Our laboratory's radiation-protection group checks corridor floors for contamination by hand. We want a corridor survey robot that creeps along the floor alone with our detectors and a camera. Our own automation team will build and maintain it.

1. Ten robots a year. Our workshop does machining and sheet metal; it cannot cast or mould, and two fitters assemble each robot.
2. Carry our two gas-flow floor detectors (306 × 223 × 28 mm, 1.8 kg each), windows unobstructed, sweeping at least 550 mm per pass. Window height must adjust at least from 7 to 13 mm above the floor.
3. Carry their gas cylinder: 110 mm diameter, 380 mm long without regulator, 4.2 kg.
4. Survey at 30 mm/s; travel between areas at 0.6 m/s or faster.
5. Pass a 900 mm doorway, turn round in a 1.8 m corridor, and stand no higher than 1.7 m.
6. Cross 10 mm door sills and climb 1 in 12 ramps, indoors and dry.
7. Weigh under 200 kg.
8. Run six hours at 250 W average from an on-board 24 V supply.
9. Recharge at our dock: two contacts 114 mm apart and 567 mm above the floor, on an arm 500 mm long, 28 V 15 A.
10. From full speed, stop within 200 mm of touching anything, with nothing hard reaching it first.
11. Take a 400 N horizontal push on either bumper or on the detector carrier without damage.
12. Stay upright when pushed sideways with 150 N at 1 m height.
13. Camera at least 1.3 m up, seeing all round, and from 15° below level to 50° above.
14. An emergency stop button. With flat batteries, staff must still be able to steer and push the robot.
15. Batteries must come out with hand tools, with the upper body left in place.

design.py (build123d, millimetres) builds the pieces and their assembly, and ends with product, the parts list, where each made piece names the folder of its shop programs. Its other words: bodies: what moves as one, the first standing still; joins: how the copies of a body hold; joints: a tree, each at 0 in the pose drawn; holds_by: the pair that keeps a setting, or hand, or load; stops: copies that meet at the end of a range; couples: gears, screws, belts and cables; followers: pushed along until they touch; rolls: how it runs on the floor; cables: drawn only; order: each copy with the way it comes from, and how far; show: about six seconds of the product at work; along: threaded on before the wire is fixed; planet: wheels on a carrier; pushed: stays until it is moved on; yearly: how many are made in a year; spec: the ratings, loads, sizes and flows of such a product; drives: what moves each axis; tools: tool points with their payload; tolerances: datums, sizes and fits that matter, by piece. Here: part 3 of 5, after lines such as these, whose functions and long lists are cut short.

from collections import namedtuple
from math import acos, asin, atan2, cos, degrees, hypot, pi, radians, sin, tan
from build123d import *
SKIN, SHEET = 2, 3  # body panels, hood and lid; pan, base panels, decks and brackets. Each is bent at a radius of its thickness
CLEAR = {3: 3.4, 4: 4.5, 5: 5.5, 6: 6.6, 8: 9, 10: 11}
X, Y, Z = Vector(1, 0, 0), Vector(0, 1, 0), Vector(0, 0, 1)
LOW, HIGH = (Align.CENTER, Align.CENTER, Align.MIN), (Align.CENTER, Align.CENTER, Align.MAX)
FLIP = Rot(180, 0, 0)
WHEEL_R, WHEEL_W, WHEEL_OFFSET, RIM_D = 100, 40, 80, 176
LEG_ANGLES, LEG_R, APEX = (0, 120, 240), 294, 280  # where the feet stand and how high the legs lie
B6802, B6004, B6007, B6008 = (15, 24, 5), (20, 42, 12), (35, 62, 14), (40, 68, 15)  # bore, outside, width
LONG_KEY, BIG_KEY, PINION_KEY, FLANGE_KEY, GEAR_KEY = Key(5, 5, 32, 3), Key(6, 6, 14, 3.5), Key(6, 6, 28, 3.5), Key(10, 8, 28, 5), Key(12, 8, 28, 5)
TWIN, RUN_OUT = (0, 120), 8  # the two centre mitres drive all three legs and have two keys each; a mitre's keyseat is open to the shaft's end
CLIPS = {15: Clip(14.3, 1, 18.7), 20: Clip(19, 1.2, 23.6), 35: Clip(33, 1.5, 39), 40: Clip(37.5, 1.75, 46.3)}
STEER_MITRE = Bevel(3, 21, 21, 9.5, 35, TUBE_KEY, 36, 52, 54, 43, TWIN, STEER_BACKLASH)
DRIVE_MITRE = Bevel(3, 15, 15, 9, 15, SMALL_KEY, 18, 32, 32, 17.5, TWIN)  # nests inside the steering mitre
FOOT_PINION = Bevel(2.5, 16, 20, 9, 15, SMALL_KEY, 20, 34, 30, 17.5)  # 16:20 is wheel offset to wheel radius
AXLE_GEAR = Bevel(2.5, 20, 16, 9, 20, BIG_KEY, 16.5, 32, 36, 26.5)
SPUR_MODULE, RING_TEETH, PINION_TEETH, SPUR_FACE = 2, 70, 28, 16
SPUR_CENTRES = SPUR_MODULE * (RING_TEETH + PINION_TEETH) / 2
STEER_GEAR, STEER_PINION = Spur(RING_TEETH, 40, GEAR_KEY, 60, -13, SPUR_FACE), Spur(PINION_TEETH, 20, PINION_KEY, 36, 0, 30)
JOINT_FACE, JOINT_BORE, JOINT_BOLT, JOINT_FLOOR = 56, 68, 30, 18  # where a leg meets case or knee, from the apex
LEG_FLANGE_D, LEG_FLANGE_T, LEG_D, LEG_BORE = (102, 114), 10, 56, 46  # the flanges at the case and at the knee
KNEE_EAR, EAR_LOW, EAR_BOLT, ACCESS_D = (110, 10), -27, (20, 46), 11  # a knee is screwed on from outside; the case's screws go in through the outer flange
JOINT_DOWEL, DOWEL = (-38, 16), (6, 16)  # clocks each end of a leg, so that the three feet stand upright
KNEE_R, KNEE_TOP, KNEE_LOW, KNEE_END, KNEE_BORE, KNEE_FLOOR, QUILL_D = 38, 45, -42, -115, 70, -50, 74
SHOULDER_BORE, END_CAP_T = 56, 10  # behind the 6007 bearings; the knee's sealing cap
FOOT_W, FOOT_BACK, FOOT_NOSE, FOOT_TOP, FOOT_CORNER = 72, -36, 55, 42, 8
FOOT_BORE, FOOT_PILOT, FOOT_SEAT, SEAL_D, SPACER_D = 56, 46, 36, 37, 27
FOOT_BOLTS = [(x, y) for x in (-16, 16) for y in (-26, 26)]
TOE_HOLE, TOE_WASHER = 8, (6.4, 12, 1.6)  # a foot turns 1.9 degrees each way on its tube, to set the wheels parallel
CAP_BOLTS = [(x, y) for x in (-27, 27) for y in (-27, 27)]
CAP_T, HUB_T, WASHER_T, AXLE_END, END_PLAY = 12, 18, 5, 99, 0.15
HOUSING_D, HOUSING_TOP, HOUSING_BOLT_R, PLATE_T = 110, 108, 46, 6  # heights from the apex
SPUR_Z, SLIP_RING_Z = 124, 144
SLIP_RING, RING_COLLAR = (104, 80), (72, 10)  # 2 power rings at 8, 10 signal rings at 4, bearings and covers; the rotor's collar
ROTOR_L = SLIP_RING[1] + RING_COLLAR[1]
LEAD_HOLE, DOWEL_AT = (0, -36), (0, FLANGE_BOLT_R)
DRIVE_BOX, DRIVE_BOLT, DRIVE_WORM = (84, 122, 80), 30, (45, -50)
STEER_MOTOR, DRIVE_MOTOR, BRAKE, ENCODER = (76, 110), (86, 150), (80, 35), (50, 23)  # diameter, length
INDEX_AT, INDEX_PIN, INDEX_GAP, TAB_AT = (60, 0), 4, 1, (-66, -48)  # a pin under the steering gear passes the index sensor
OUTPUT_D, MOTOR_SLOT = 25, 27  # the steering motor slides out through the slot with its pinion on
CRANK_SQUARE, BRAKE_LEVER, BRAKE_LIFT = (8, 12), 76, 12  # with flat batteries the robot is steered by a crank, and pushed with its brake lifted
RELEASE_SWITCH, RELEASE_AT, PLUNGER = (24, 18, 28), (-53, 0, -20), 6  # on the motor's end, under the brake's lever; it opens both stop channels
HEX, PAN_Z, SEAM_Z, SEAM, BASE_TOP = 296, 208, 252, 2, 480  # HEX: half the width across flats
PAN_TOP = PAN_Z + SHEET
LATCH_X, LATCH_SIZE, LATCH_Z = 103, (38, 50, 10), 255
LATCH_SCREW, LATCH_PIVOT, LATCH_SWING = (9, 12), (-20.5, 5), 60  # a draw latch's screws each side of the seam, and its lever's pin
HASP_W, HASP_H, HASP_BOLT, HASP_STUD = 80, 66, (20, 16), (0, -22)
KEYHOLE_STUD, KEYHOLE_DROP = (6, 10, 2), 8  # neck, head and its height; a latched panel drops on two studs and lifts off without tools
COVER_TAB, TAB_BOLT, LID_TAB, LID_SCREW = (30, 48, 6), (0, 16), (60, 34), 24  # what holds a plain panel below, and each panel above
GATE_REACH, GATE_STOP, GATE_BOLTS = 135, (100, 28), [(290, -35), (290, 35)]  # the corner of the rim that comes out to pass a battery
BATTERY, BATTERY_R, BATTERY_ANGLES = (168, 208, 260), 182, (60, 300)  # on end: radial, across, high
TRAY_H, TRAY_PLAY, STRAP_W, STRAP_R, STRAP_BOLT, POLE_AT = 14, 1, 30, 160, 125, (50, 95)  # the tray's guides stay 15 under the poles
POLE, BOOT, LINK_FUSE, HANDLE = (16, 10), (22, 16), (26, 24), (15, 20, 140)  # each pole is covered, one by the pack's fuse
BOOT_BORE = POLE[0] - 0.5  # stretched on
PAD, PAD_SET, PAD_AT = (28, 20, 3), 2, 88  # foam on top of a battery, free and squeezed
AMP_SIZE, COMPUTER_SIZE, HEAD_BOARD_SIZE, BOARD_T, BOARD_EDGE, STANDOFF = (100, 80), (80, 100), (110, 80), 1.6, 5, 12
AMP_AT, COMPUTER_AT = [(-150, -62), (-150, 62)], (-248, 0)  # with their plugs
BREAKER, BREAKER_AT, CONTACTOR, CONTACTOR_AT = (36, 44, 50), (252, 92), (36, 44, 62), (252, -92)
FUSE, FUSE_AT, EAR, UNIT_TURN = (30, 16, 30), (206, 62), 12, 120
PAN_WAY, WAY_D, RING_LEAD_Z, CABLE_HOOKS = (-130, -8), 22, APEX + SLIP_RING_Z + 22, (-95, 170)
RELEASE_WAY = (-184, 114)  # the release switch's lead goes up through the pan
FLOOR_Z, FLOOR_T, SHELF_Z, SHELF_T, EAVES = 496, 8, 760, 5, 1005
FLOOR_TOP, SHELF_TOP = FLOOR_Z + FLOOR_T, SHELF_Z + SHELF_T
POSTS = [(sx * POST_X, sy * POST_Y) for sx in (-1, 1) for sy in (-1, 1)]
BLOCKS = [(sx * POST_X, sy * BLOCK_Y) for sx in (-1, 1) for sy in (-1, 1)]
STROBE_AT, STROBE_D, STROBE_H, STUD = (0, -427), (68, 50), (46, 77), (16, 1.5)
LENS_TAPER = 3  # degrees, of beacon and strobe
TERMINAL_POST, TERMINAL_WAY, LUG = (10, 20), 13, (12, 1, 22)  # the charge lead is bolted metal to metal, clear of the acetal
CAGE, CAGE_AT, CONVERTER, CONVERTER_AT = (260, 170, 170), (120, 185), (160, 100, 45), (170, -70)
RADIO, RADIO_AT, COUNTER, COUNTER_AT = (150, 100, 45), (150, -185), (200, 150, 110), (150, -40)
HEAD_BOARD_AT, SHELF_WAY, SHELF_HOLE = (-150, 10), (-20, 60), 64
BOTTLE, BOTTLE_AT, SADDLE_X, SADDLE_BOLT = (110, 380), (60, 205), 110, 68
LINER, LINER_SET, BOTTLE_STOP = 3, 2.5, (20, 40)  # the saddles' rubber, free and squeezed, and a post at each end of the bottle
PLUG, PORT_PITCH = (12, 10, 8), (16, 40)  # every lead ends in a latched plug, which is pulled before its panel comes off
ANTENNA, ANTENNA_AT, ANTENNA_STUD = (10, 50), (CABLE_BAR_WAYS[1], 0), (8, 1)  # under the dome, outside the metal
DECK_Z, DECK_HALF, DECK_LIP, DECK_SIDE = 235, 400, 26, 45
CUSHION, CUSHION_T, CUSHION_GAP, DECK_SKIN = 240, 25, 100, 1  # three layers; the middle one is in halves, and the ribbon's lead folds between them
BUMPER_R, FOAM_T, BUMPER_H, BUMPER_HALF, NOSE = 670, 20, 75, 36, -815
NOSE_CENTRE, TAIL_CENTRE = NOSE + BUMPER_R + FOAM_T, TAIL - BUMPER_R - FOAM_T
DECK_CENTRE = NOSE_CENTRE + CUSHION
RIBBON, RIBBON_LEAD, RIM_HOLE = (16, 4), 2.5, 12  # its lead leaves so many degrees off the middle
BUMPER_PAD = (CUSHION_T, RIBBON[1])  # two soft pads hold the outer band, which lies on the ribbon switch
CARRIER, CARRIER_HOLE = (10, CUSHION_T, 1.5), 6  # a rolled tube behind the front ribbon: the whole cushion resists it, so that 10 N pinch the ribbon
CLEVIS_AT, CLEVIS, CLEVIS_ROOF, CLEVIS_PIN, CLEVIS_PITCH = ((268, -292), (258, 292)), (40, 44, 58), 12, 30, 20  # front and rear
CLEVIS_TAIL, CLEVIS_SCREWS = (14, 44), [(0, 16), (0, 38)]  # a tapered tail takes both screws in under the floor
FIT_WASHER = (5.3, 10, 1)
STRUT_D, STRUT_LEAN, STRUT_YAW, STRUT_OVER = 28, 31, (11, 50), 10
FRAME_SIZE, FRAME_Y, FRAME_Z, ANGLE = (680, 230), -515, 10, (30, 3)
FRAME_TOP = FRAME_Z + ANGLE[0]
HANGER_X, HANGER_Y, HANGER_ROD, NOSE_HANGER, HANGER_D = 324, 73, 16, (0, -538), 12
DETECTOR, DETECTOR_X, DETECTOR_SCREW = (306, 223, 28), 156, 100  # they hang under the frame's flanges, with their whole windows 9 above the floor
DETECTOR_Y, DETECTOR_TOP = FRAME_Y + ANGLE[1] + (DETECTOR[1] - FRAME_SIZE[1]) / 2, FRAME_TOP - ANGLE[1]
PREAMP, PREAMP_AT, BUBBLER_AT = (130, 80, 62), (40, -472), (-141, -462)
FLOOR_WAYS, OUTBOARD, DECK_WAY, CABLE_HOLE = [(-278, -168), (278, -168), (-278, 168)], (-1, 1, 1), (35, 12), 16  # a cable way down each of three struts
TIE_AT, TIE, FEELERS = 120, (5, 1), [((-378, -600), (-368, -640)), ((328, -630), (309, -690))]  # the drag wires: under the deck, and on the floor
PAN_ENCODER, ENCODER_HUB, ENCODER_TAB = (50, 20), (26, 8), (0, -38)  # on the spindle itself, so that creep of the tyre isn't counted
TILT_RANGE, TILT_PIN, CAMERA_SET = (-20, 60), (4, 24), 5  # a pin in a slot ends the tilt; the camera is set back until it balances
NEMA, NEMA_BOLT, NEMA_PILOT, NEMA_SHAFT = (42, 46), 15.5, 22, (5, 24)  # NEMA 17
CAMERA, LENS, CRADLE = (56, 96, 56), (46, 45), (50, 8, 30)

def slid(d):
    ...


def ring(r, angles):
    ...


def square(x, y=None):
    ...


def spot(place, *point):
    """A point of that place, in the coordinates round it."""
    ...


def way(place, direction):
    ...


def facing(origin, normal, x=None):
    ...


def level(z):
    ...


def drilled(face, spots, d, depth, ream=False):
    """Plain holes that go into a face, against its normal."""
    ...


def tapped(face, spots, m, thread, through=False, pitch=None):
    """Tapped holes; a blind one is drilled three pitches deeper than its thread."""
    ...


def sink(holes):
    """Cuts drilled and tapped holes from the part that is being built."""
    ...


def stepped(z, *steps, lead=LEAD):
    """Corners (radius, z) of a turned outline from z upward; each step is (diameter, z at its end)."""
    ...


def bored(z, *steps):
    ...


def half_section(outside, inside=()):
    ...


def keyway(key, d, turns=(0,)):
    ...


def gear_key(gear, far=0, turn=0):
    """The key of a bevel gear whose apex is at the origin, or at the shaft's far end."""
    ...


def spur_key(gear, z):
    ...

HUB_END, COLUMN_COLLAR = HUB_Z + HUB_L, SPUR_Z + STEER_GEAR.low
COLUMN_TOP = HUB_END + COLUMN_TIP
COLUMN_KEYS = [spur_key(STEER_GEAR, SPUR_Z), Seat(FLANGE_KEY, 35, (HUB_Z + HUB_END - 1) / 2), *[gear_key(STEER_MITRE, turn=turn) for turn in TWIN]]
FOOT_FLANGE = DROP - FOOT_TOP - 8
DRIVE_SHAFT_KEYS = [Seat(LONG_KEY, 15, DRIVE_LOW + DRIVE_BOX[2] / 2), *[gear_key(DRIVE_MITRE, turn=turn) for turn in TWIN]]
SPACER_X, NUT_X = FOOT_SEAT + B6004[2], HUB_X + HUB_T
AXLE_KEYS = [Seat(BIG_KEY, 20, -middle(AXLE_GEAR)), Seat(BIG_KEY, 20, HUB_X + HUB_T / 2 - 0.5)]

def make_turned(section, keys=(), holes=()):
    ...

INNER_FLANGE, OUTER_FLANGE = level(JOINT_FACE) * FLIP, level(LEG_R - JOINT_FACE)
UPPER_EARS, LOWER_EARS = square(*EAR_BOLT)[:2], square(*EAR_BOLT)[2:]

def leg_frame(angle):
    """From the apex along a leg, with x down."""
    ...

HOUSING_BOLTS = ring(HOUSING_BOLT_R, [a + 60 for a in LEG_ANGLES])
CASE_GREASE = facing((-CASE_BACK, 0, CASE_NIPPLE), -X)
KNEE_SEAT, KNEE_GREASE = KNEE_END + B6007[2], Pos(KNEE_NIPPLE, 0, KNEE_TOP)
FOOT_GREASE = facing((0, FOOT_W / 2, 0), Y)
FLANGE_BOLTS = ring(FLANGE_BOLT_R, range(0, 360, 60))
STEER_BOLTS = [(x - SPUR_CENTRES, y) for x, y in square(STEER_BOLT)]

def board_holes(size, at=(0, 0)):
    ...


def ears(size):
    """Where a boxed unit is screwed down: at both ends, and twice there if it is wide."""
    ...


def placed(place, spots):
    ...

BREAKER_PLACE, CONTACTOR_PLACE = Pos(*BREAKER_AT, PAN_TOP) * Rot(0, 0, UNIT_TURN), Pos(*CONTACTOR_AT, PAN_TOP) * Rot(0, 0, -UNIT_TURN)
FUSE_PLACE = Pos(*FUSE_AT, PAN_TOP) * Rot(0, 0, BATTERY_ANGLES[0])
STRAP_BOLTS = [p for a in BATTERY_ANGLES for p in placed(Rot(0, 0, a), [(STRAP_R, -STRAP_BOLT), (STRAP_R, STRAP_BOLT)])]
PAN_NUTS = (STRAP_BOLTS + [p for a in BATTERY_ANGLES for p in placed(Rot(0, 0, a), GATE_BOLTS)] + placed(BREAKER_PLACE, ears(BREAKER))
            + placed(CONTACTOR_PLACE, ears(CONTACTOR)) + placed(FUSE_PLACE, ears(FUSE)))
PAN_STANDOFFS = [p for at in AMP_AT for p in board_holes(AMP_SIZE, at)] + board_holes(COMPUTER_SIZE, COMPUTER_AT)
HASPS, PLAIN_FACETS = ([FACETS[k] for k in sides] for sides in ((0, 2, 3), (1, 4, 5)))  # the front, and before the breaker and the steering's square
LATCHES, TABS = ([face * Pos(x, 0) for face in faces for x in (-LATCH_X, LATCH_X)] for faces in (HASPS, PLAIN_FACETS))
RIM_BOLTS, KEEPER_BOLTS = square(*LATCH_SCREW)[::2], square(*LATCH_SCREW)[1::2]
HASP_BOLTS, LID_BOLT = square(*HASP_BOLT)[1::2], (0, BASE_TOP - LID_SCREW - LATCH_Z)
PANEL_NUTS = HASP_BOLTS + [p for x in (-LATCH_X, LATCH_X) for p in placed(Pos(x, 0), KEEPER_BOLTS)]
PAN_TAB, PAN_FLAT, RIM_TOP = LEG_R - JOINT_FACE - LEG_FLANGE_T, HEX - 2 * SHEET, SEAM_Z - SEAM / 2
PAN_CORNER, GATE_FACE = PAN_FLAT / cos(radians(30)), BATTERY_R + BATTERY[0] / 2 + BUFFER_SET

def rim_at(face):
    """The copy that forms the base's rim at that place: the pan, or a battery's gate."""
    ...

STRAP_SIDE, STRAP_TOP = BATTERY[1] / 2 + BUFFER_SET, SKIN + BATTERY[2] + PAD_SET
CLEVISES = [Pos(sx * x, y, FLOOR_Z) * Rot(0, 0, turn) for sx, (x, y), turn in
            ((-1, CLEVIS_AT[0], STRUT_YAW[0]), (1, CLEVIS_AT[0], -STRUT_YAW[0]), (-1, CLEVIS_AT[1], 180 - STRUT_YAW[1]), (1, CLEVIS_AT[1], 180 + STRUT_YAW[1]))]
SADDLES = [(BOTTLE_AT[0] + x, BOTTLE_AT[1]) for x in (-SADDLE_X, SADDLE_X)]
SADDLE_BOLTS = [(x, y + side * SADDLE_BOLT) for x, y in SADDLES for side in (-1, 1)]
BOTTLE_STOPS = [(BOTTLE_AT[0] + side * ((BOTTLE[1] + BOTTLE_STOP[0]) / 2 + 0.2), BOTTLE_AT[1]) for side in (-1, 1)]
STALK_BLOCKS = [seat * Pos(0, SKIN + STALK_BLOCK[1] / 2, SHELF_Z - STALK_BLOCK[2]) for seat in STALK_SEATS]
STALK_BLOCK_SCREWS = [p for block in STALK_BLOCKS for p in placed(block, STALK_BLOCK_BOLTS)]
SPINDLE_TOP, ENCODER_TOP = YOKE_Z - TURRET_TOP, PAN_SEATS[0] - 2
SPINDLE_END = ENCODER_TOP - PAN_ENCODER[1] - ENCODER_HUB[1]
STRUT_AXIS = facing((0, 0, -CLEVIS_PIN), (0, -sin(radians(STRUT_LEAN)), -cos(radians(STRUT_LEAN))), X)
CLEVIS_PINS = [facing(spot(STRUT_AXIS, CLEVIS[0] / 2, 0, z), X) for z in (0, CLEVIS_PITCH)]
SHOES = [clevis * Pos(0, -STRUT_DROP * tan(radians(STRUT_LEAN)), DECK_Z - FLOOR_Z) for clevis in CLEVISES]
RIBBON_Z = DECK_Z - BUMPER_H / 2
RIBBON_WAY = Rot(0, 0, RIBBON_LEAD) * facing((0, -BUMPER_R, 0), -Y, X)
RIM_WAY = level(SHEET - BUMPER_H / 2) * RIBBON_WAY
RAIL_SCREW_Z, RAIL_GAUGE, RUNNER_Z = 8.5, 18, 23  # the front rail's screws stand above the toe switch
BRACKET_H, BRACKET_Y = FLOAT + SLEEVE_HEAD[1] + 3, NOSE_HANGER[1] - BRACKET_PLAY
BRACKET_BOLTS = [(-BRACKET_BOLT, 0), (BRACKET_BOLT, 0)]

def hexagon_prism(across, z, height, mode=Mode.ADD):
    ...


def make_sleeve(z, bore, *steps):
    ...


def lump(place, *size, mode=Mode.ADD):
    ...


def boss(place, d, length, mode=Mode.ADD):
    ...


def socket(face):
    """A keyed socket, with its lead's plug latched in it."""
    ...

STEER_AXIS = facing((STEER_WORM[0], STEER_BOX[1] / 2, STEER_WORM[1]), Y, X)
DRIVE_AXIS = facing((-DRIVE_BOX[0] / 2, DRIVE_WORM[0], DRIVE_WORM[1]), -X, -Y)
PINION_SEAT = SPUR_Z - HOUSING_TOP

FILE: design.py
def make_steering_output():
    d, end = STEER_PINION.bore, PINION_SEAT + STEER_PINION.high
    section = stepped(-49.9, (OUTPUT_D, PINION_SEAT), (slid(d), end), (CLIPS[d].groove, end + CLIPS[d].t + 0.1), (slid(d), end + 3.5))
    return make_turned((section, []), [spur_key(STEER_PINION, PINION_SEAT)])


def make_drive_motor():
    """Motor and 20:1 right-angle box with a hollow output; the origin is on the mounting face."""
    length, width, height = DRIVE_BOX
    with BuildPart() as part:
        with BuildSketch():
            with Locations((0, (width - length) / 2)):
                RectangleRounded(length, width, 8)
        extrude(amount=-height)
        boss(DRIVE_AXIS, *DRIVE_MOTOR)
        lump(DRIVE_AXIS * facing((39, 0, 50), X), 16, 16, 12)
        boss(level(-height), 30.1, height, Mode.SUBTRACT)
        boss(level(-height + 20), 50.1, 40.2, Mode.SUBTRACT)
        sink(drilled(level(0), square(DRIVE_BOLT), CLEAR[6], height))
    return part.part


def make_drive_output():
    height = DRIVE_BOX[2]
    with BuildPart() as part:
        revolve(half_section(stepped(-height, (30, 20.1 - height), (50, -19.9), (30, -1), lead=0), bored(-height, (15, -1))), Axis.Z)
        keyway(LONG_KEY, 15)
    return part.part


def make_tail_unit(size):
    """A brake or an encoder as it sits on a motor's end shield, with its plug."""
    with BuildPart() as part:
        boss(level(0), *size)
        lump(facing((size[0] / 2 - 2, 0, size[1] / 2), X), 12, 12, 10)
    return part.part


def make_steering_encoder():
    with BuildPart() as part:
        add(make_tail_unit(ENCODER))
        lump(level(ENCODER[1]), CRANK_SQUARE[0], *CRANK_SQUARE)
    return part.part


BRAKE_PIVOT = level(BRAKE[1] / 2)
BRAKE_PINS = [facing((0, side * BRAKE[0] / 2, 0), Y * side) for side in (-1, 1)]


def make_drive_brake():
    with BuildPart() as part:
        add(make_tail_unit(BRAKE))
        sink([h for pin in BRAKE_PINS for h in drilled(BRAKE_PIVOT * pin, [(0, 0)], 5.1, 5.1)])
    return part.part


def make_brake_lever():
    """The brake's hand release: a stirrup that lifts the armature, and stays where it is put."""
    r = BRAKE[0] / 2 + 3
    with BuildPart() as part:
        with BuildSketch():
            Circle(r + 3)
            Circle(r, mode=Mode.SUBTRACT)
            with Locations((5, 0)):
                Rectangle(2 * r, 4 * r, align=(Align.MIN, Align.CENTER), mode=Mode.SUBTRACT)
        extrude(amount=5, both=True)
        for pin in BRAKE_PINS:
            boss(pin * level(-5), 5, 9)
        boss(facing((-r - 1, 0, 0), -X), 6, BRAKE_LEVER - r - 1)
        boss(facing((8 - BRAKE_LEVER, 0, 0), -X), 14, 14)
    return part.part


RELEASE_SOCKET = Pos(*RELEASE_AT) * facing((0, RELEASE_SWITCH[1] / 2, 12), Y, X)


def make_release_switch():
    """Only the lever at home holds its plunger in, and so its two contacts shut; they open before the armature lifts."""
    with BuildPart() as part:
        lump(Pos(*RELEASE_AT), *RELEASE_SWITCH)
        boss(Pos(*RELEASE_AT), PLUNGER, BRAKE[1] / 2 - 3 - RELEASE_AT[2])
        Cylinder(DRIVE_MOTOR[0] / 2, DRIVE_MOTOR[1], align=HIGH, mode=Mode.SUBTRACT)
        socket(RELEASE_SOCKET)
    return part.part


RING_TAB = hypot(*TAB_AT)
RING_SCREWS = [Rot(0, 0, a) * facing((32, 0, ROTOR_L - RING_COLLAR[1] / 2), X) for a in (30, 150)]
RING_HOLES = [h for s in RING_SCREWS for h in tapped(s * level(4), [(0, 0)], 4, 17, True)]


def make_slip_ring_stator():
    with BuildPart() as part:
        boss(level(0), *SLIP_RING)
        with BuildSketch():
            SlotCenterPoint((RING_TAB / 2, 0), (RING_TAB, 0), 16)
        extrude(amount=2)
        boss(level(0), RING_COLLAR[0] + 0.2, SLIP_RING[1], Mode.SUBTRACT)
        boss(level(10), 80.2, 10.2, Mode.SUBTRACT)
        sink(drilled(level(2), [(RING_TAB, 0)], CLEAR[4], 2))
    return part.part


def make_slip_ring_rotor():
    return make_turned((stepped(0, (RING_COLLAR[0], 10.1), (80, 20.1), (RING_COLLAR[0], ROTOR_L), lead=0), bored(0, (40, ROTOR_L))), holes=RING_HOLES)


TAB_POST = SLIP_RING_Z - HOUSING_TOP - PLATE_T


def post_hole(m, length):
    return tapped(level(length), [(0, 0)], m, 10)


def make_hexagon_post(m, across, length):
    with BuildPart() as part:
        hexagon_prism(across, 0, length)
        Cylinder(m / 2, PLATE_T, align=HIGH)
        sink(post_hole(m, length))
    return part.part


LUG_BARREL = facing((0, -LUG[2], 3.5), -Y, X)


def make_cable_lug():
    d, t, length = LUG
    with BuildPart() as part:
        with BuildSketch():
            Circle(d / 2)
            Rectangle(6, length, align=(Align.CENTER, Align.MAX))
            Circle(3.2, mode=Mode.SUBTRACT)
        extrude(amount=t)
        boss(LUG_BARREL * FLIP, 6.6, 10)
    return part.part


POLES = [(POLE_AT[0], -BATTERY[1] / 2, z) for z in (-POLE_AT[1], POLE_AT[1])]


POLE_HOLES = [h for pole in POLES for h in tapped(facing(pole, -Y) * level(POLE[1]), [(0, 0)], 6, 9)]


def make_battery():
    """With its carrying handle, which lies on the lid between the poles."""
    x, width, length = HANDLE
    with BuildPart() as part:
        Box(*BATTERY)
        fillet(part.edges(), 4)
        for pole in POLES:
            boss(facing(pole, -Y), *POLE)
        lid = facing((x, -BATTERY[1] / 2, 0), -Y, X)
        lump(lid, width, length, POLE[1])
        lump(lid, width, length - 2 * width, POLE[1] - 3, mode=Mode.SUBTRACT)
        sink(POLE_HOLES)
    return part.part


def make_pole_boot():
    return make_turned((stepped(0, BOOT, lead=0), stepped(0, (BOOT_BORE, POLE[1]), (9, BOOT[1]), lead=0)))


def make_link_fuse():
    with BuildPart() as part:
        boss(level(0), *LINK_FUSE)
        boss(level(0), POLE[0] + 1, POLE[1], Mode.SUBTRACT)
        boss(level(POLE[1] - 8), 6, 8)
    return part.part


def on_top(size, spots):
    return [Pos(x, y, size[2]) for x, y in spots]


CAGE_PORTS = [on_top(CAGE, [(PORT_PITCH[0] * (n - 7.5), PORT_PITCH[1] * row - 65) for n in range(16)]) for row in range(3)]
CAGE_SOCKETS = CAGE_PORTS[0] + [CAGE_PORTS[row][n] for row, n in ((1, 0), (1, 1), (1, 2), (1, 15), (2, 0), (2, 2))]
CONVERTER_SOCKETS = on_top(CONVERTER, [(PORT_PITCH[0] * (n - 4), 35) for n in range(9)] + [(x, -35) for x in (-64, -48, 60)])
RADIO_SOCKETS, COUNTER_SOCKETS = on_top(RADIO, [(x, 30) for x in (-60, -40, 0)]), on_top(COUNTER, [(-70, y) for y in (0, 30, 55)])
PREAMP_SOCKETS = on_top(PREAMP, [(x, -25) for x in (-45, 45)]) + [facing((PREAMP[0] / 2, y, 40), X, Y) for y in (-10, -28)]


def make_boxed_unit(size, sockets=()):
    length, width, height = size
    with BuildPart() as part:
        with BuildSketch():
            RectangleRounded(length, width, 3)
        extrude(amount=height)
        Box(length + 2 * EAR, width - 6, 2, align=LOW)
        sink(drilled(level(2), ears(size), CLEAR[4], 2))
        for face in sockets:
            socket(face)
    return part.part


def make_card_cage():
    """A rack with the navigation, sonar, video and supply cards, which pull out behind the rear panel."""
    length, width, height = CAGE
    with BuildPart() as part:
        add(make_boxed_unit(CAGE, CAGE_SOCKETS))
        with Locations((0, 8, height / 2)):
            Box(length - 12, width, height - 12, mode=Mode.SUBTRACT)
        with Locations((0, 0, height / 2)), GridLocations(40, 0, 6, 1):
            Box(3, width - 6, height - 8)
    return part.part

LATCH_AXIS, LATCH_PLATE, CLAW = facing((0, *LATCH_PIVOT), X, Y), 30, LATCH_SIZE[1] / 2 - 3


def make_latch():
    with BuildPart() as part:
        lump(Pos(0, -14), LATCH_PLATE, 19, 2)
        lump(Pos(0, LATCH_PIVOT[0]), 8, 5.6, LATCH_PIVOT[1])
        boss(LATCH_AXIS * level(-4), 5.6, 8)
        boss(LATCH_AXIS * level(-4), 3.1, 8, Mode.SUBTRACT)
        sink(drilled(level(2), RIM_BOLTS, CLEAR[4], 2))
    return part.part


def make_latch_lever():
    """A cover with two slots over the screws, whose upper wall hooks over the keeper."""
    width, height, depth = LATCH_SIZE
    low, length = LATCH_PIVOT[0], height / 2 - LATCH_PIVOT[0]
    with BuildPart() as part:
        lump(Pos(0, low + length / 2, 0.5), width, length, depth - 1)
        boss(LATCH_AXIS * level(-width / 2), depth - 1, width)
        lump(Pos(0, CLAW - height / 2), width - 4, height, depth - 2, mode=Mode.SUBTRACT)
        lump(Pos(0, low - depth / 2), width - 4, depth, depth, mode=Mode.SUBTRACT)
        with BuildSketch(), GridLocations(2 * LATCH_SCREW[0], 0, 2, 1):
            SlotCenterToCenter(2 * LATCH_SCREW[1], 8, rotation=90)
        extrude(amount=depth, mode=Mode.SUBTRACT)
        boss(LATCH_AXIS * level(-width / 2), 3, width)
    return part.part


def make_latch_keeper():
    with BuildPart() as part:
        lump(Pos(0, CLAW - 9.1), LATCH_PLATE, 18, 2)
        lump(Pos(0, CLAW - 1.1), LATCH_PLATE, 2, 7)
        sink(drilled(level(2), KEEPER_BOLTS, CLEAR[4], 2))
    return part.part


def make_keyhole_stud(t):
    """Clinched in a sheet under z = 0, for a keyhole in a sheet that thick."""
    neck, head, height = KEYHOLE_STUD
    return make_sleeve(-SHEET, 0, (neck + 0.04, 0), (neck, t + 0.3), (head, t + 0.3 + height))


def make_lens(d, height, corner):
    with BuildPart() as part:
        top = d / 2 - height * tan(radians(LENS_TAPER))
        Cone(d / 2, top, height, align=LOW)
        fillet(part.edges().group_by(Axis.Z)[-1], corner)
        Cone(d / 2 - 2.5, top - 2.5, height - corner, align=LOW, mode=Mode.SUBTRACT)
    return part.part


def make_lamp_base(d, height):
    with BuildPart() as part:
        Cylinder(d / 2, height, align=LOW)
        fillet(part.edges().group_by(Axis.Z)[-1], 2)
        Cylinder(STUD[0] / 2, 14, align=HIGH)
    return part.part


def make_stop_button():
    with BuildPart() as part:
        revolve(half_section(stepped(-14, (22, 0), (29, 8), (20, 14), (40, 28), lead=0)), Axis.Z)
        fillet(part.edges().group_by(Axis.Z)[-1], 7)
        Cylinder(9, 42, align=HIGH)
    return part.part


def make_panel_part(d, height):
    return make_sleeve(-34, 0, (18, -14), (22, 0), (d, height))


BOTTLE_NECK = BOTTLE[1] / 2 + 25


def make_gas_bottle():
    d, length = BOTTLE
    with BuildPart() as part:
        Cylinder(d / 2, length)
        fillet(part.edges().group_by(Axis.Z)[-1], 42)
        fillet(part.edges().group_by(Axis.Z)[0], 12)
        Cylinder(12, BOTTLE_NECK, align=LOW)
        boss(level(BOTTLE_NECK), 44, 40)
        boss(facing((0, 0, BOTTLE_NECK + 20), -X), 30, 45)
    return part.part


def make_saddle():
    r = BOTTLE[0] / 2
    with BuildPart() as part:
        with BuildSketch(Plane.YZ):
            for grow, mode in ((1.5, Mode.ADD), (0, Mode.SUBTRACT)):
                with Locations((0, r)):
                    Circle(r + LINER_SET + grow, mode=mode)
                Rectangle(2 * (r + LINER_SET + grow), r, align=(Align.CENTER, Align.MIN), mode=mode)
                if grow:
                    Rectangle(2 * SADDLE_BOLT + 16, grow, align=(Align.CENTER, Align.MIN))
            Rectangle(4 * r, r, align=(Align.CENTER, Align.MAX), mode=Mode.SUBTRACT)
        extrude(amount=12, both=True)
        sink(drilled(level(1.5), [(0, -SADDLE_BOLT), (0, SADDLE_BOLT)], CLEAR[4], 1.5))
    return part.part


def make_saddle_liner():
    r = BOTTLE[0] / 2
    with BuildPart() as part:
        with BuildSketch(Plane.YZ), Locations((0, r)):
            Circle(r + LINER_SET)
            Circle(r + LINER_SET - LINER, mode=Mode.SUBTRACT)
            Rectangle(4 * r, 2 * r, align=(Align.CENTER, Align.MAX), mode=Mode.SUBTRACT)
        extrude(amount=12, both=True)
    return part.part


DETECTOR_HOLES = tapped(facing((0, -DETECTOR[1] / 2, DETECTOR[2] + ANGLE[1] - RAIL_SCREW_Z), -Y, X), [(-DETECTOR_SCREW, 0), (DETECTOR_SCREW, 0)], 4, 9)
LID_BOLTS = placed(Pos(PREAMP_AT[0], PREAMP_AT[1] - DETECTOR_Y), ears(PREAMP)) + placed(Pos(0, BRACKET_Y - DETECTOR_Y), BRACKET_BOLTS)
DETECTOR_HOLES += (tapped(level(DETECTOR[2]), [(x, FRAME_Y + FRAME_SIZE[1] / 2 - RAIL_GAUGE - DETECTOR_Y) for x in (-DETECTOR_SCREW, DETECTOR_SCREW)], 4, 9)
                   + tapped(level(DETECTOR[2]), [(x + (DETECTOR_X if x < 0 else -DETECTOR_X), y) for x, y in LID_BOLTS], 4, 9)
                   + tapped(level(DETECTOR[2]), [(BUBBLER_AT[0] + DETECTOR_X, BUBBLER_AT[1] - DETECTOR_Y)], 8, 12))


def make_detector():
    with BuildPart() as part:
        Box(*DETECTOR, align=LOW)
        sink(DETECTOR_HOLES)
    return part.part


def make_bubbler():
    return make_turned(([(4, -9), (4, 0), (27, 0), (27, 6), (19, 62), (19, 80), (6, 80), (6, 90)], []))


NEMA_HOLES, STEPPER_SOCKET = tapped(level(0), square(NEMA_BOLT), 3, 5), facing((0, NEMA[0] / 2, 12 - NEMA[1]), Y, X)


def make_stepper():
    with BuildPart() as part:
        with BuildSketch() as end:
            Rectangle(NEMA[0], NEMA[0])
            chamfer(end.vertices(), 3)
        extrude(amount=-NEMA[1])
        Cylinder(NEMA_PILOT / 2, 2, align=LOW)
        boss(level(-40), NEMA_SHAFT[0] + 0.1, 42, Mode.SUBTRACT)
        boss(level(-34), 22, 24, Mode.SUBTRACT)
        sink(NEMA_HOLES)
        socket(STEPPER_SOCKET)
    return part.part


FLAT = 2


def make_stepper_rotor():
    with BuildPart() as part:
        revolve(half_section(stepped(-39.9, (slid(NEMA_SHAFT[0]), -33.9), (21.8, -10.1), (slid(NEMA_SHAFT[0]), NEMA_SHAFT[1]), lead=0.3)), Axis.Z)
        with Locations((FLAT, 0, 6)):
            Box(2, 6, NEMA_SHAFT[1], align=(Align.MIN, Align.CENTER, Align.MIN), mode=Mode.SUBTRACT)
    return part.part


CAMERA_HOLE = tapped(level(-CAMERA[2] / 2) * FLIP, [(0, 0)], 6.35, 8, pitch=1.27)  # 1/4-20 UNC
CAMERA_SOCKET = facing((-CAMERA[0] / 2, -CAMERA_SET, 0), -X, Y)


def make_camera():
    with BuildPart() as part:
        with Locations((0, 8, 0)):
            Box(*CAMERA)
        fillet(part.edges().filter_by(Axis.Y), 4)
        front = facing((0, 8 - CAMERA[1] / 2, 0), -Y)
        boss(front, *LENS)
        boss(front * level(LENS[1] - 4), LENS[0] - 6, 4, Mode.SUBTRACT)
        sink(CAMERA_HOLE)
        socket(CAMERA_SOCKET)
    return part.part


ENCODER_SOCKET = facing((PAN_ENCODER[0] / 2 - 1, 0, -PAN_ENCODER[1] / 2), X, Y)
ENCODER_SCREW = facing((ENCODER_HUB[0] / 2, 0, -PAN_ENCODER[1] - ENCODER_HUB[1] / 2), X)
ENCODER_HUB_HOLE = tapped(ENCODER_SCREW, [(0, 0)], 3, 7, True)


def make_pan_encoder():
    with BuildPart() as part:
        Cylinder(PAN_ENCODER[0] / 2, PAN_ENCODER[1], align=HIGH)
        with BuildSketch():
            SlotCenterPoint(Vector(ENCODER_TAB) * 0.85, ENCODER_TAB, 12)
        extrude(amount=2)
        Cylinder(10.1, PAN_ENCODER[1], align=HIGH, mode=Mode.SUBTRACT)
        boss(level(-14), 36.2, 8.2, Mode.SUBTRACT)
        sink(drilled(level(2), [ENCODER_TAB], CLEAR[4], 2))
        socket(ENCODER_SOCKET)
    return part.part


def make_encoder_hub():
    low = SPINDLE_END - ENCODER_TOP
    return make_turned((stepped(low, (ENCODER_HUB[0], -PAN_ENCODER[1] - 0.5), (20, -13.9), (36, -5.9), (20, 0), lead=0), bored(low, (15, 0))), holes=ENCODER_HUB_HOLE)


def make_antenna():
    with BuildPart() as part:
        revolve(half_section(stepped(-12, (ANTENNA_STUD[0], 0), ANTENNA, lead=0)), Axis.Z)
        fillet(part.edges().group_by(Axis.Z)[-1], 4)
        hexagon_prism(13, 0, 5)
    return part.part


def make_cable_gland():
    with BuildPart() as part:
        revolve(half_section(stepped(-12, (STUD[0], 6), (19, 20), lead=1)), Axis.Z)
        hexagon_prism(19, 0, 4)
        Hole(3.6)
    return part.part


def make_led():
    with BuildPart() as part:
        Cylinder(2.5, 8.6, align=LOW)
        fillet(part.edges().group_by(Axis.Z)[-1], 2.4)
        Cylinder(2.9, 1, align=LOW)
        with GridLocations(2.5, 0, 2, 1):
            Box(0.5, 0.5, 4, align=HIGH)
    return part.part


def make_cable_hook():
    """Hangs from its adhesive foot; the cable snaps in from the side."""
    drop = BASE_TOP - SKIN - RING_LEAD_Z
    with BuildPart() as part:
        Box(20, 20, 2, align=HIGH)
        with BuildSketch(Plane.YZ):
            Rectangle(4, drop, align=(Align.CENTER, Align.MAX))
            with Locations((0, -drop)):
                Circle(5.5)
                Circle(3.6, mode=Mode.SUBTRACT)
                Rectangle(6, 4, align=(Align.MIN, Align.CENTER), mode=Mode.SUBTRACT)
        extrude(amount=4, both=True)
    return part.part


def make_cable_tie():
    """Round a strut and the cables that run beside it."""
    with BuildPart() as part:
        for grow, mode in ((TIE[1], Mode.ADD), (0, Mode.SUBTRACT)):
            with BuildSketch() as loop:
                r, x, small = STRUT_D / 2 + grow, STRUT_D / 2 + 7.5, 3 + grow
                angle = degrees(acos((r - small) / x))
                Circle(r)
                with Locations((x, 0)):
                    Circle(small)
                Polygon(*ring(r, (angle, -angle)), *[(x + u, v) for u, v in ring(small, (-angle, angle))], align=None)
            extrude(loop.sketch, amount=TIE[0] / 2, both=True, mode=mode)
    return part.part


def make_grommet(hole, wall):
    r, barb = hole / 2, -wall - 0.1
    outside = [(r - 0.6, barb - 1.4), (r + 0.4, barb), (r - 0.05, barb), (r - 0.05, 0), (r + 1.5, 0), (r + 1.5, 1.5)]
    return make_turned((outside, [(r - 1.5, barb - 1.4), (r - 1.5, 1.5)]))

# ================================================================ where each copy goes, in the order of assembly
PLACES, BODIES, JOINS, GROUPS = {}, {"base": []}, [], [[]]


def copy(piece, body, place):
    PLACES.setdefault(piece, []).append(place)
    name = f"{piece}-{len(PLACES[piece])}"
    BODIES.setdefault(body, []).append(name)
    return name


def step(names, side=Z, travel=600, **words):
    """One step of the order: these copies come from that side."""
    move = words or {"from": [round(v, 5) for v in side], "travel": travel}
    GROUPS[-1].append({"put": list(names), **move})


def put(piece, body, place, side=Z, travel=600, on=None, by="press"):
    """Places one copy, which comes from that side of its own place, and joins it on another."""
    name = copy(piece, body, place)
    step([name], way(place, side), travel)
    if on:
        JOINS.append([name, on, by])
    return name


def put_all(piece, body, places, travel=40, on=None):
    names = [copy(piece, body, place) for place in places]
    for side in dict.fromkeys(tuple(round(v, 5) + 0 for v in way(place, Z)) for place in places):
        step([n for n, place in zip(names, places) if (way(place, Z) - Vector(side)).length < 0.001], side, travel)
    JOINS.extend([name, on, "press"] for name in names if on)
    return names


def screws(size, body, face, spots=((0, 0),)):
    return put_all(size, body, [face * Pos(*s) for s in spots], int(size.split("x")[-1]) + 4)


def begin():
    GROUPS.append([])


def end(name):
    steps = GROUPS.pop()
    GROUPS[-1].append({"group": name, "steps": steps})
    return ["@" + name]


def bearing(size, place, side, shaft, housing, travel=300):
    """Both rings; shaft and housing are (body, copy)."""
    rings = [copy(f"Bearing {size} {name}", body, place) for name, (body, _) in (("inner", shaft), ("outer", housing))]
    step(rings, way(place, side), travel)
    JOINS.extend([name, seat, "press"] for name, (_, seat) in zip(rings, (shaft, housing)) if seat)
    return rings


def key(body, frame, seat, endwise=False):
    place = frame * Rot(0, 0, seat.turn) * Pos(seat.d / 2 - seat.key.depth, 0, seat.z)
    put(f"Key {seat.key.w}x{seat.key.length}", body, place, *((-Z, 250) if endwise else (X, 12)))


def clip(d, shaft, place, side):
    put(f"Circlip {d}", shaft[0], place, side, 250, shaft[1], "snap")


def keyed_gear(piece, gear, shaft, frame, turns=(0,), endwise=True):
    """Keys, bevel gear and circlip on a shaft's end; the frame stands at the apex."""
    for turn in turns:
        key(shaft[0], frame, gear_key(gear, turn=turn), endwise)
    name = put(piece, shaft[0], frame, -Z, 250)
    clip(gear.bore, shaft, frame * level(gear.front - CLIPS[gear.bore].t), -Z)
    return name


def grommet(body, face, hole, wall, on):
    put(f"Grommet {hole}x{wall}", body, face, travel=wall + 6, on=on, by="snap")


def weld(*pairs):
    JOINS.extend([a, b, "weld"] for a, b in pairs)  # TIG


def build_foot(n, at):
    foot, wheel, shaft = f"foot {n}", f"wheel {n}", f"foot shaft {n}"
    place, down = Pos(*at, WHEEL_R), Pos(*at, APEX) * FLIP
    along = place * leg_frame(0)
    axle = along * Rot(0, 0, 180 / AXLE_GEAR.teeth)
    begin()
    housing = foot, put("Foot", foot, place)
    put("Grease nipple", foot, place * FOOT_GREASE)
    bearing(6004, along * level(FOOT_SEAT), -Z, (wheel, f"Axle-{n}"), housing)
    put("Lip seal", foot, along * level(SPACER_X), on=housing[1])
    begin()
    spindle = wheel, put("Axle", wheel, axle)
    key(wheel, axle, AXLE_KEYS[0])
    put("Axle gear", wheel, axle * FLIP, on=spindle[1])
    bearing(6004, along * level(-AXLE_GEAR.back - B6004[2]), -Z, spindle, (foot, f"Foot cap-{n}"))
    step(end(f"axle {n}"), -X)
    put("Foot cap", foot, along * level(FOOT_BACK), -Z)
    screws("Screw M5x20", foot, along * level(FOOT_BACK - CAP_T) * FLIP, CAP_BOLTS)
    put("Wheel spacer", wheel, axle)
    key(wheel, axle, AXLE_KEYS[1])
    begin()
    put("Tyre", wheel, axle, on=put("Wheel hub", wheel, axle), by="glue")
    step(end(f"wheel {n}"), X)
    put("Hub washer", wheel, axle * level(NUT_X))
    put("Lock nut M12", wheel, axle * level(NUT_X + WASHER_T))
    begin()
    tube, inner = (foot, put("Foot tube", foot, down)), (shaft, put("Foot shaft", shaft, down))
    for frame, gear in ((down, DRIVE_MITRE), (place, FOOT_PINION)):
        bearing(6802, frame * level(gear.back), -Z, inner, tube)
    keyed_gear("Foot pinion", FOOT_PINION, inner, place)
    step(end(f"foot tube {n}"))
    under = down * level(FOOT_FLANGE) * FLIP
    put_all("Washer M6", foot, [under * Pos(*at) for at in FOOT_BOLTS])
    screws("Bolt M6x20", foot, under * level(TOE_WASHER[2]), FOOT_BOLTS)  # a spanner reaches them under the knee, to set the toe
    return end(foot), tube, inner


def joint_dowel(frame, on):
    put("Dowel", "base", frame * Pos(*JOINT_DOWEL, JOINT_FACE - DOWEL[1] / 2), travel=20, on=on)


def build_knee(n, angle):
    at = ring(LEG_R, [angle])[0]
    place, down = Pos(*at, APEX) * Rot(0, 0, angle), Pos(*at, APEX) * FLIP
    begin()
    knee = "base", put("Knee", "base", place)
    joint_dowel(place * leg_frame(180), knee[1])
    put("Grease nipple", "base", place * KNEE_GREASE)
    for z, side in ((-KNEE_SEAT, Z), (STEER_MITRE.back, -Z)):
        bearing(6007, down * level(z), side, (f"foot {n}", f"Foot tube-{n}"), knee)
    foot, tube, inner = build_foot(n, at)
    step(foot, -Z)
    gears = keyed_gear("Steering mitre", STEER_MITRE, tube, down), keyed_gear("Drive mitre", DRIVE_MITRE, inner, down)
    put("End cap", "base", place * level(KNEE_TOP - END_CAP_T), on=knee[1])
    step(end(f"knee {n}"), way(place, X))
    return gears


def build_leg(n, angle):
    frame = level(APEX) * leg_frame(angle)
    ends = [frame, frame * level(LEG_R) * FLIP]
    begin()
    leg = "base", put("Leg", "base", frame)
    tube, inner = [(f"{piece.lower()} {n}", put(piece, f"{piece.lower()} {n}", frame)) for piece in ("Leg tube", "Leg shaft")]
    gears = []
    for place in ends:
        bearing(6007, place * level(STEER_MITRE.back), -Z, tube, leg)
        bearing(6802, place * level(DRIVE_MITRE.back), -Z, inner, tube)
        gears.append((keyed_gear("Steering mitre", STEER_MITRE, tube, place), keyed_gear("Drive mitre", DRIVE_MITRE, inner, place)))
    step(end(f"leg {n}"), path=[list(way(frame, Z) * 52), [0, 0, 500]])
    put_all("Screw M6x25", "base", [frame * Pos(*at, JOINT_FACE + LEG_FLANGE_T) for at in square(JOINT_BOLT)], LEG_R)
    gears.append(build_knee(n, angle))
    for size, spots in (("Screw M6x20", UPPER_EARS), ("Screw M6x30", LOWER_EARS)):  # the lower two hold the pan's tab as well
        screws(size, "base", frame * OUTER_FLANGE * level(KNEE_EAR[1]), spots)
    return gears


def build_column():
    frame = level(APEX)
    begin()
    housing = "base", put("Column housing", "base", frame)
    bearing(6008, frame * level(HOUSING_TOP - B6008[2]), Z, ("body", "Column-1"), housing)
    begin()
    column = "body", put("Column", "body", frame)
    key("body", frame, COLUMN_KEYS[0])
    step(end("keyed column"))
    bearing(6007, frame * level(STEER_MITRE.back), -Z, column, housing)
    steer = keyed_gear("Steering mitre", STEER_MITRE, column, frame, TWIN)
    shaft = "drive shaft", put("Drive shaft", "drive shaft", frame, -Z)
    bearing(6802, frame * level(DRIVE_MITRE.back), -Z, shaft, column)
    bearing(6802, frame * level(COLUMN_TOP - B6802[2]), Z, shaft, column)
    clip(15, shaft, frame * level(COLUMN_TOP), Z)
    drive = keyed_gear("Drive mitre", DRIVE_MITRE, shaft, frame, TWIN, endwise=False)
    step(end("column"))
    return steer, drive


def boxed(piece, body, place, size, screw="Screw M4x8"):
    name = put(piece, body, place)
    screws(screw, body, place * level(2), ears(size))
    return name


def board(piece, body, place, size):
    put(piece, body, place)
    screws("Button screw M3x6", body, place * level(BOARD_T), board_holes(size))


def rim_nuts(rim):
    put_all("Clinch nut M4", "base", [face * Pos(*at, -SHEET) * FLIP for face in LATCHES if rim_at(face) == rim for at in RIM_BOLTS], 5, rim)


def build_pan():
    begin()
    pan = put("Pan", "base", level(PAN_Z))
    weld(*[(put("Battery tray", "base", Rot(0, 0, a) * Pos(BATTERY_R, 0, PAN_TOP)), pan) for a in BATTERY_ANGLES])
    put_all("Clinch nut M4", "base", [Pos(*p, PAN_Z) * FLIP for p in PAN_NUTS], on=pan)
    rim_nuts(pan)
    put_all("Clinch nut M6", "base", [level(APEX) * leg_frame(a) * Pos(*at, PAN_TAB - SHEET) * FLIP for a in LEG_ANGLES for at in LOWER_EARS], 10, pan)
    put_all("Standoff M3x12", "base", [Pos(*p, PAN_Z) for p in PAN_STANDOFFS], on=pan)
    grommet("base", Pos(*PAN_WAY, PAN_TOP), WAY_D, SHEET, pan)
    grommet("base", Pos(*RELEASE_WAY, PAN_TOP), CABLE_HOLE, SHEET, pan)
    step(end("pan"))


STEER_PLACE, DRIVE_PLACE = Pos(-SPUR_CENTRES, 0, APEX + HOUSING_TOP), level(PAN_Z)
STEER_TAIL = STEER_PLACE * STEER_AXIS * level(STEER_MOTOR[1]) * Rot(0, 0, 180)
DRIVE_TAIL = DRIVE_PLACE * DRIVE_AXIS * level(DRIVE_MOTOR[1])
RING_PLACE, INDEX_PLACE = level(APEX + SLIP_RING_Z), Pos(*INDEX_AT, APEX + SPUR_Z - INDEX_PIN - INDEX_GAP)
BATTERIES = [Rot(0, 0, a) * Pos(BATTERY_R, 0, PAN_TOP + SKIN + BATTERY[2] / 2) * Rot(turn, 0, 0) for a, turn in zip(BATTERY_ANGLES, (0, 180))]
AMPS = [Pos(*at, PAN_Z + STANDOFF) * Rot(0, 0, turn) for at, turn in zip(AMP_AT, (180, 0))]
COMPUTER = Pos(*COMPUTER_AT, PAN_Z + STANDOFF)


def build_motors():
    key("drive shaft", level(APEX), DRIVE_SHAFT_KEYS[0])
    step([copy("Drive motor", "base", DRIVE_PLACE), copy("Drive output", "drive shaft", DRIVE_PLACE),
          copy("Drive brake", "base", DRIVE_TAIL), copy("Brake lever", "brake lever", DRIVE_TAIL * BRAKE_PIVOT),
          copy("Release switch", "base", DRIVE_TAIL), copy("Drive encoder", "base", DRIVE_TAIL * level(BRAKE[1]))], -Z)
    screws("Screw M6x100", "base", DRIVE_PLACE * level(-DRIVE_BOX[2]) * FLIP, square(DRIVE_BOLT))
    plate, pinion = level(APEX + HOUSING_TOP), STEER_PLACE * Rot(0, 0, 180 / PINION_TEETH)
    begin()
    put("Steering plate", "base", plate)
    step([copy("Steering motor", "base", STEER_PLACE), copy("Steering output", "pinion", pinion), copy("Steering encoder", "base", STEER_TAIL)], -Z)
    screws("Screw M6x16", "base", plate * level(PLATE_T), STEER_BOLTS)
    put("Index sensor", "base", INDEX_PLACE, -Z)
    put("Thin nut M8", "base", plate * Pos(*INDEX_AT, PLATE_T))
    put("Tab post", "base", plate * Pos(*TAB_AT, PLATE_T))
    step(end("steering drive"))
    screws("Screw M8x90", "base", plate * level(PLATE_T), HOUSING_BOLTS)
    key("pinion", pinion, spur_key(STEER_PINION, PINION_SEAT))
    put("Steering pinion", "pinion", pinion * level(PINION_SEAT))
    clip(STEER_PINION.bore, ("pinion", "Steering output-1"), pinion * level(PINION_SEAT + STEER_PINION.high), Z)
    gear = put("Steering gear", "body", level(APEX + SPUR_Z))
    put("Dowel", "body", INDEX_PLACE * level(INDEX_GAP), on=gear, by="glue")  # retaining compound
    clip(40, ("body", "Column-1"), level(APEX + SPUR_Z + SPUR_FACE), Z)
    stator = RING_PLACE * Rot(0, 0, degrees(atan2(TAB_AT[1], TAB_AT[0])))
    step([copy("Slip ring stator", "base", stator), copy("Slip ring rotor", "body", RING_PLACE)])
    put_all("Set screw M4x12", "body", [RING_PLACE * s for s in RING_SCREWS], 20)
    screws("Screw M4x8", "base", stator * level(2), [(RING_TAB, 0)])


def build_batteries():
    """A battery slides out by its handle, under its strap's foam, once the body is cranked aside and two panels and the gate are off."""
    for k, (place, angle) in enumerate(zip(BATTERIES, BATTERY_ANGLES), 1):
        corner = Rot(0, 0, angle) * level(PAN_TOP)
        battery = copy("Battery", "base", place)
        step([battery], way(corner, X))
        for n, pole in enumerate(POLES):
            if (k, n) == (1, 1):
                put("Link fuse", "base", place * facing(pole, -Y), travel=20)
            else:
                put("Pole boot", "base", place * facing(pole, -Y), travel=20, on=battery)
        begin()
        strap = put("Battery strap", "base", corner * Pos(STRAP_R, 0))
        for side in (-1, 1):
            put("Battery pad", "base", corner * Pos(STRAP_R, side * PAD_AT, STRAP_TOP) * FLIP, travel=20, on=strap, by="glue")
            put("Battery buffer", "base", corner * facing((STRAP_R, side * STRAP_SIDE, STRAP_TOP - 25), Y * -side, X), travel=20, on=strap, by="glue")
        step(end(f"strap {k}"))
        begin()
        gate = put("Battery gate", "base", corner)
        rim_nuts(gate)
        put("Battery buffer", "base", corner * facing((GATE_FACE, 0, GATE_STOP[1] - 11), -X, Y), on=gate, by="glue")
        step(end(f"gate {k}"), way(corner, X))
        screws("Screw M4x8", "base", corner * level(SHEET), GATE_BOLTS)
    screws("Screw M4x8", "base", level(PAN_TOP + SKIN), STRAP_BOLTS)


def build_cover():
    for face in TABS:
        step([copy("Cover tab", "base", face * level(-SHEET - COVER_TAB[2]))])
    put_all("Button screw M4x10", "base", [face * Pos(*at) for face in TABS for at in RIM_BOLTS], 14)
    for face in PLAIN_FACETS:
        put("Cover panel", "base", face * level(-SHEET))
    put_all("Button screw M4x10", "base", [face * Pos(*TAB_BOLT) for face in TABS], 14)
    begin()
    lid = put("Cover lid", "base", level(BASE_TOP) * FLIP)
    put_all("Clinch nut M4", "base", [face * Pos(*LID_BOLT, -SHEET - SKIN) * FLIP for face in PLAIN_FACETS], 10, lid)
    for x in CABLE_HOOKS:
        put("Cable hook", "base", Pos(x, 0, BASE_TOP - SKIN), -Z, on=lid, by="glue")
    step(end("lid"))
    put_all("Button screw M4x8", "base", [face * Pos(*LID_BOLT) for face in PLAIN_FACETS], 12)
    for k, face in enumerate(HASPS, 1):
        begin()
        panel = put("Latch panel", "base", face * level(-SHEET))
        put_all("Clinch nut M4", "base", [face * Pos(*at, -SHEET) * FLIP for at in PANEL_NUTS], on=panel)
        put(f"Keyhole stud {SKIN}", "base", face * Pos(*LID_BOLT, -SHEET) * FLIP, on=panel)
        put(f"Keyhole stud {SHEET}", "base", face * Pos(*HASP_STUD) * FLIP, on=put("Hasp", "base", face))
        screws("Button screw M4x8", "base", face * level(SHEET), HASP_BOLTS)
        for x in (-LATCH_X, LATCH_X):
            put("Latch keeper", "base", face * Pos(x, 0))
            screws("Button screw M4x8", "base", face * Pos(x, 0, 2), KEEPER_BOLTS)
        step(end(f"latch panel {k}"), path=[[0, 0, KEYHOLE_DROP], list(way(face, Z) * 100)])
    for n, face in enumerate(LATCHES, 1):
        step([copy("Latch", "base", face), copy("Latch lever", f"latch {n}", face)], way(face, Z))
        screws("Button screw M4x8", "base", face * level(2), RIM_BOLTS)


def build_base():
    build_pan()
    begin()
    case = put("Gear case", "base", level(APEX))
    put("Shaft seal", "base", level(PAN_TOP), -Z, on=case)
    put("Grease nipple", "base", level(APEX) * CASE_GREASE)
    for angle in LEG_ANGLES:
        joint_dowel(level(APEX) * leg_frame(angle), case)
    step(end("case"))
    gears = build_column(), [build_leg(n, angle) for n, angle in enumerate(LEG_ANGLES, 1)]
    for place in AMPS:
        board("Amplifier", "base", place, AMP_SIZE)
    board("Drive computer", "base", COMPUTER, COMPUTER_SIZE)
    boxed("Breaker", "base", BREAKER_PLACE, BREAKER)
    boxed("Contactor", "base", CONTACTOR_PLACE, CONTACTOR)
    boxed("Fuse holder", "base", FUSE_PLACE, FUSE)
    build_motors()
    build_batteries()
    build_cover()
    return gears


HEAD_BOARD = Pos(*HEAD_BOARD_AT, SHELF_Z + STANDOFF)
SHELF_HOOKS = {n: Pos(CAGE_AT[0] + CAGE_PORTS[0][n].position.X, (-10, 30)[n % 2], SHELF_Z) * Rot(0, 0, 90) for n in (4, 5, 6, 8, 11, 12, 13)}
SHELF_HOOKS.update(left=Pos(-92, 70, SHELF_Z) * Rot(0, 0, 40), strobe=Pos(-130, -45, SHELF_Z) * Rot(0, 0, 45))
BOTTLE_PLACE = facing((*BOTTLE_AT, SHELF_TOP + BOTTLE[0] / 2), -X, -Z)


def build_strut(k, clevis, shoe):
    """Clevis, strut and shoe, bolted on the bench; the bolts' low heads face the base."""
    begin()
    put("Clevis", "body", clevis)
    begin()
    weld((put("Strut", "body", clevis * STRUT_AXIS), put("Shoe", "body", shoe, -Z)))
    step(end(f"strut {k}"), way(clevis, -Y), 150)
    for pin in CLEVIS_PINS:
        face = clevis * pin if spot(clevis, 1, 0).length < spot(clevis, -1, 0).length else clevis * pin * level(-CLEVIS[0]) * FLIP
        behind = face * level(-CLEVIS[0]) * FLIP
        put("Shoulder screw", "body", face, travel=54)
        put("Washer M5", "body", behind, travel=11)
        put("Lock nut M5", "body", behind * level(FIT_WASHER[2]), travel=11)
    step(end(f"clevis {k}"), -Z)
    screws("Screw M6x20", "body", clevis * level(FLOOR_T), CLEVIS_SCREWS)

def build_frame():
    key("body", level(APEX), COLUMN_KEYS[1])
    flange = put("Body flange", "body", level(APEX))
    put("Shaft nut", "body", level(APEX + HUB_END))
    put("Dowel", "body", Pos(*DOWEL_AT, FLOOR_Z - 10), on=flange)
    begin()
    floor = put("Floor", "body", level(FLOOR_Z))
    for at in FLOOR_WAYS:
        grommet("body", Pos(*at, FLOOR_TOP), CABLE_HOLE, FLOOR_T, floor)
    put_all("Post", "body", [Pos(x, y, FLOOR_TOP) * Rot(0, 0, 180 * (x < 0)) for x, y in POSTS])
    screws("Button screw M6x20", "body", level(FLOOR_Z) * FLIP, POSTS)
    for k, (clevis, shoe) in enumerate(zip(CLEVISES, SHOES), 1):
        build_strut(k, clevis, shoe)
    step(end("floor"))
    screws("Screw M8x20", "body", level(FLOOR_TOP), FLANGE_BOLTS)
    boxed("Card cage", "body", Pos(*CAGE_AT, FLOOR_TOP), CAGE)
    boxed("Converter", "body", Pos(*CONVERTER_AT, FLOOR_TOP), CONVERTER)
    begin()
    shelf = put("Shelf", "body", level(SHELF_Z))
    grommet("body", Pos(*SHELF_WAY, SHELF_TOP), SHELF_HOLE, SHELF_T, shelf)
    put_all("Standoff M3x12", "body", [Pos(*p, SHELF_Z) for p in board_holes(HEAD_BOARD_SIZE, HEAD_BOARD_AT)], on=shelf)
    put_all("Hood block", "body", [Pos(x, y, SHELF_TOP) * Rot(0, 0, 180 * (x < 0)) for x, y in BLOCKS])
    put_all("Bottle stop", "body", [Pos(*at, SHELF_TOP) for at in BOTTLE_STOPS])
    screws("Screw M6x20", "body", level(SHELF_Z) * FLIP, BLOCKS + [(x, -y) for x, y in BOTTLE_STOPS])
    for hook in SHELF_HOOKS.values():
        put("Cable hook", "body", hook, -Z, on=shelf, by="glue")
    step([copy("Stalk block", "body", place) for place in STALK_BLOCKS], -Z)
    screws("Screw M6x16", "body", level(SHELF_TOP), STALK_BLOCK_SCREWS)
    step(end("shelf"))
    screws("Screw M6x20", "body", level(SHELF_TOP), POSTS)
    board("Head board", "body", HEAD_BOARD, HEAD_BOARD_SIZE)
    boxed("Radio", "body", Pos(*RADIO_AT, SHELF_TOP), RADIO)
    boxed("Counter", "body", Pos(*COUNTER_AT, SHELF_TOP), COUNTER)
    step([copy("Gas bottle", "body", BOTTLE_PLACE)])
    for at in SADDLES:
        clamp, liner = (copy(piece, "body", Pos(*at, SHELF_TOP)) for piece in ("Saddle clamp", "Saddle liner"))
        step([clamp, liner])
        JOINS.append([liner, "Gas bottle-1", "clamp"])
    screws("Screw M4x8", "body", level(SHELF_TOP + 1.5), SADDLE_BOLTS)


NOSE_PLACE, TAIL_PLACE = Pos(0, NOSE_CENTRE, DECK_Z), Pos(0, TAIL_CENTRE, DECK_Z) * Rot(0, 0, 180)
FRONT_RIM, REAR_RIM, CARRIER_PLACE = Pos(0, DECK_CENTRE, DECK_Z - SHEET), TAIL_PLACE * level(-SHEET), Pos(0, NOSE_CENTRE, RIBBON_Z)
FRAME_SIDES = [(0, FRAME_SIZE[1]), (180, FRAME_SIZE[1]), (90, FRAME_SIZE[0]), (270, FRAME_SIZE[0])]  # each rail's heading, and the frame's size across it
FRONT_RAIL, REAR_RAIL, *END_RAILS = [Pos(0, FRAME_Y, FRAME_TOP) * Rot(0, 0, angle) * Pos(0, -across / 2) * Rot(0, 180, 0) for angle, across in FRAME_SIDES]
TOE_HOLE_AT = (-HANGER_X, FRAME_Y - HANGER_Y)


def build_rim(piece, place, deck):
    rim = put(piece, "body", place, -Z)
    weld((rim, deck))
    put("Lead bush", "body", place * RIM_WAY * level(-SHEET - 0.1) * FLIP, travel=10, on=rim, by="glue")
    return rim


def build_bumper(top, backing):
    """Ribbon switch, pads and foam, on the copies that lie behind the upper pad, the ribbon and the lower pad."""
    ribbon = put("Ribbon switch", "body", top * level(RIBBON_Z - DECK_Z + RIBBON[0] / 2), -Y)
    upper, lower = [put("Bumper pad", "body", top * level(z), -Y) for z in (0, BUMPER_PAD[0] - BUMPER_H)]
    JOINS.extend([strip, back, "glue"] for strip, back in zip((upper, ribbon, lower), backing))
    foam = put("Bumper foam", "body", top, -Y)
    JOINS.extend([foam, pad, "glue"] for pad in (upper, lower))


def build_cushion(deck, rim):
    upper = put("Bumper cushion", "body", level(DECK_Z - CUSHION_T), -Y, on=rim, by="glue")
    cores = [put("Bumper core", "body", place, -Y, on=rim, by="glue") for place in (level(RIBBON_Z - CUSHION_T / 2), level(RIBBON_Z + CUSHION_T / 2) * Rot(0, 180, 0))]
    begin()
    carrier = put("Ribbon carrier", "body", CARRIER_PLACE)
    put("Carrier bush", "body", CARRIER_PLACE * RIBBON_WAY * level(-CARRIER[0] - 0.05) * FLIP, travel=20, on=carrier, by="glue")
    step(end("carrier"), -Y)
    lower = put("Bumper cushion", "body", level(DECK_Z - BUMPER_H), -Z, on=rim, by="glue")
    JOINS.extend([inner, layer, "glue"] for inner in (*cores, carrier) for layer in (upper, lower))
    JOINS.extend([carrier, core, "glue"] for core in cores)
    build_bumper(NOSE_PLACE, [upper, carrier, lower])
    JOINS.append([put("Deck skin", "body", level(DECK_Z), on=deck, by="glue"), upper, "glue"])
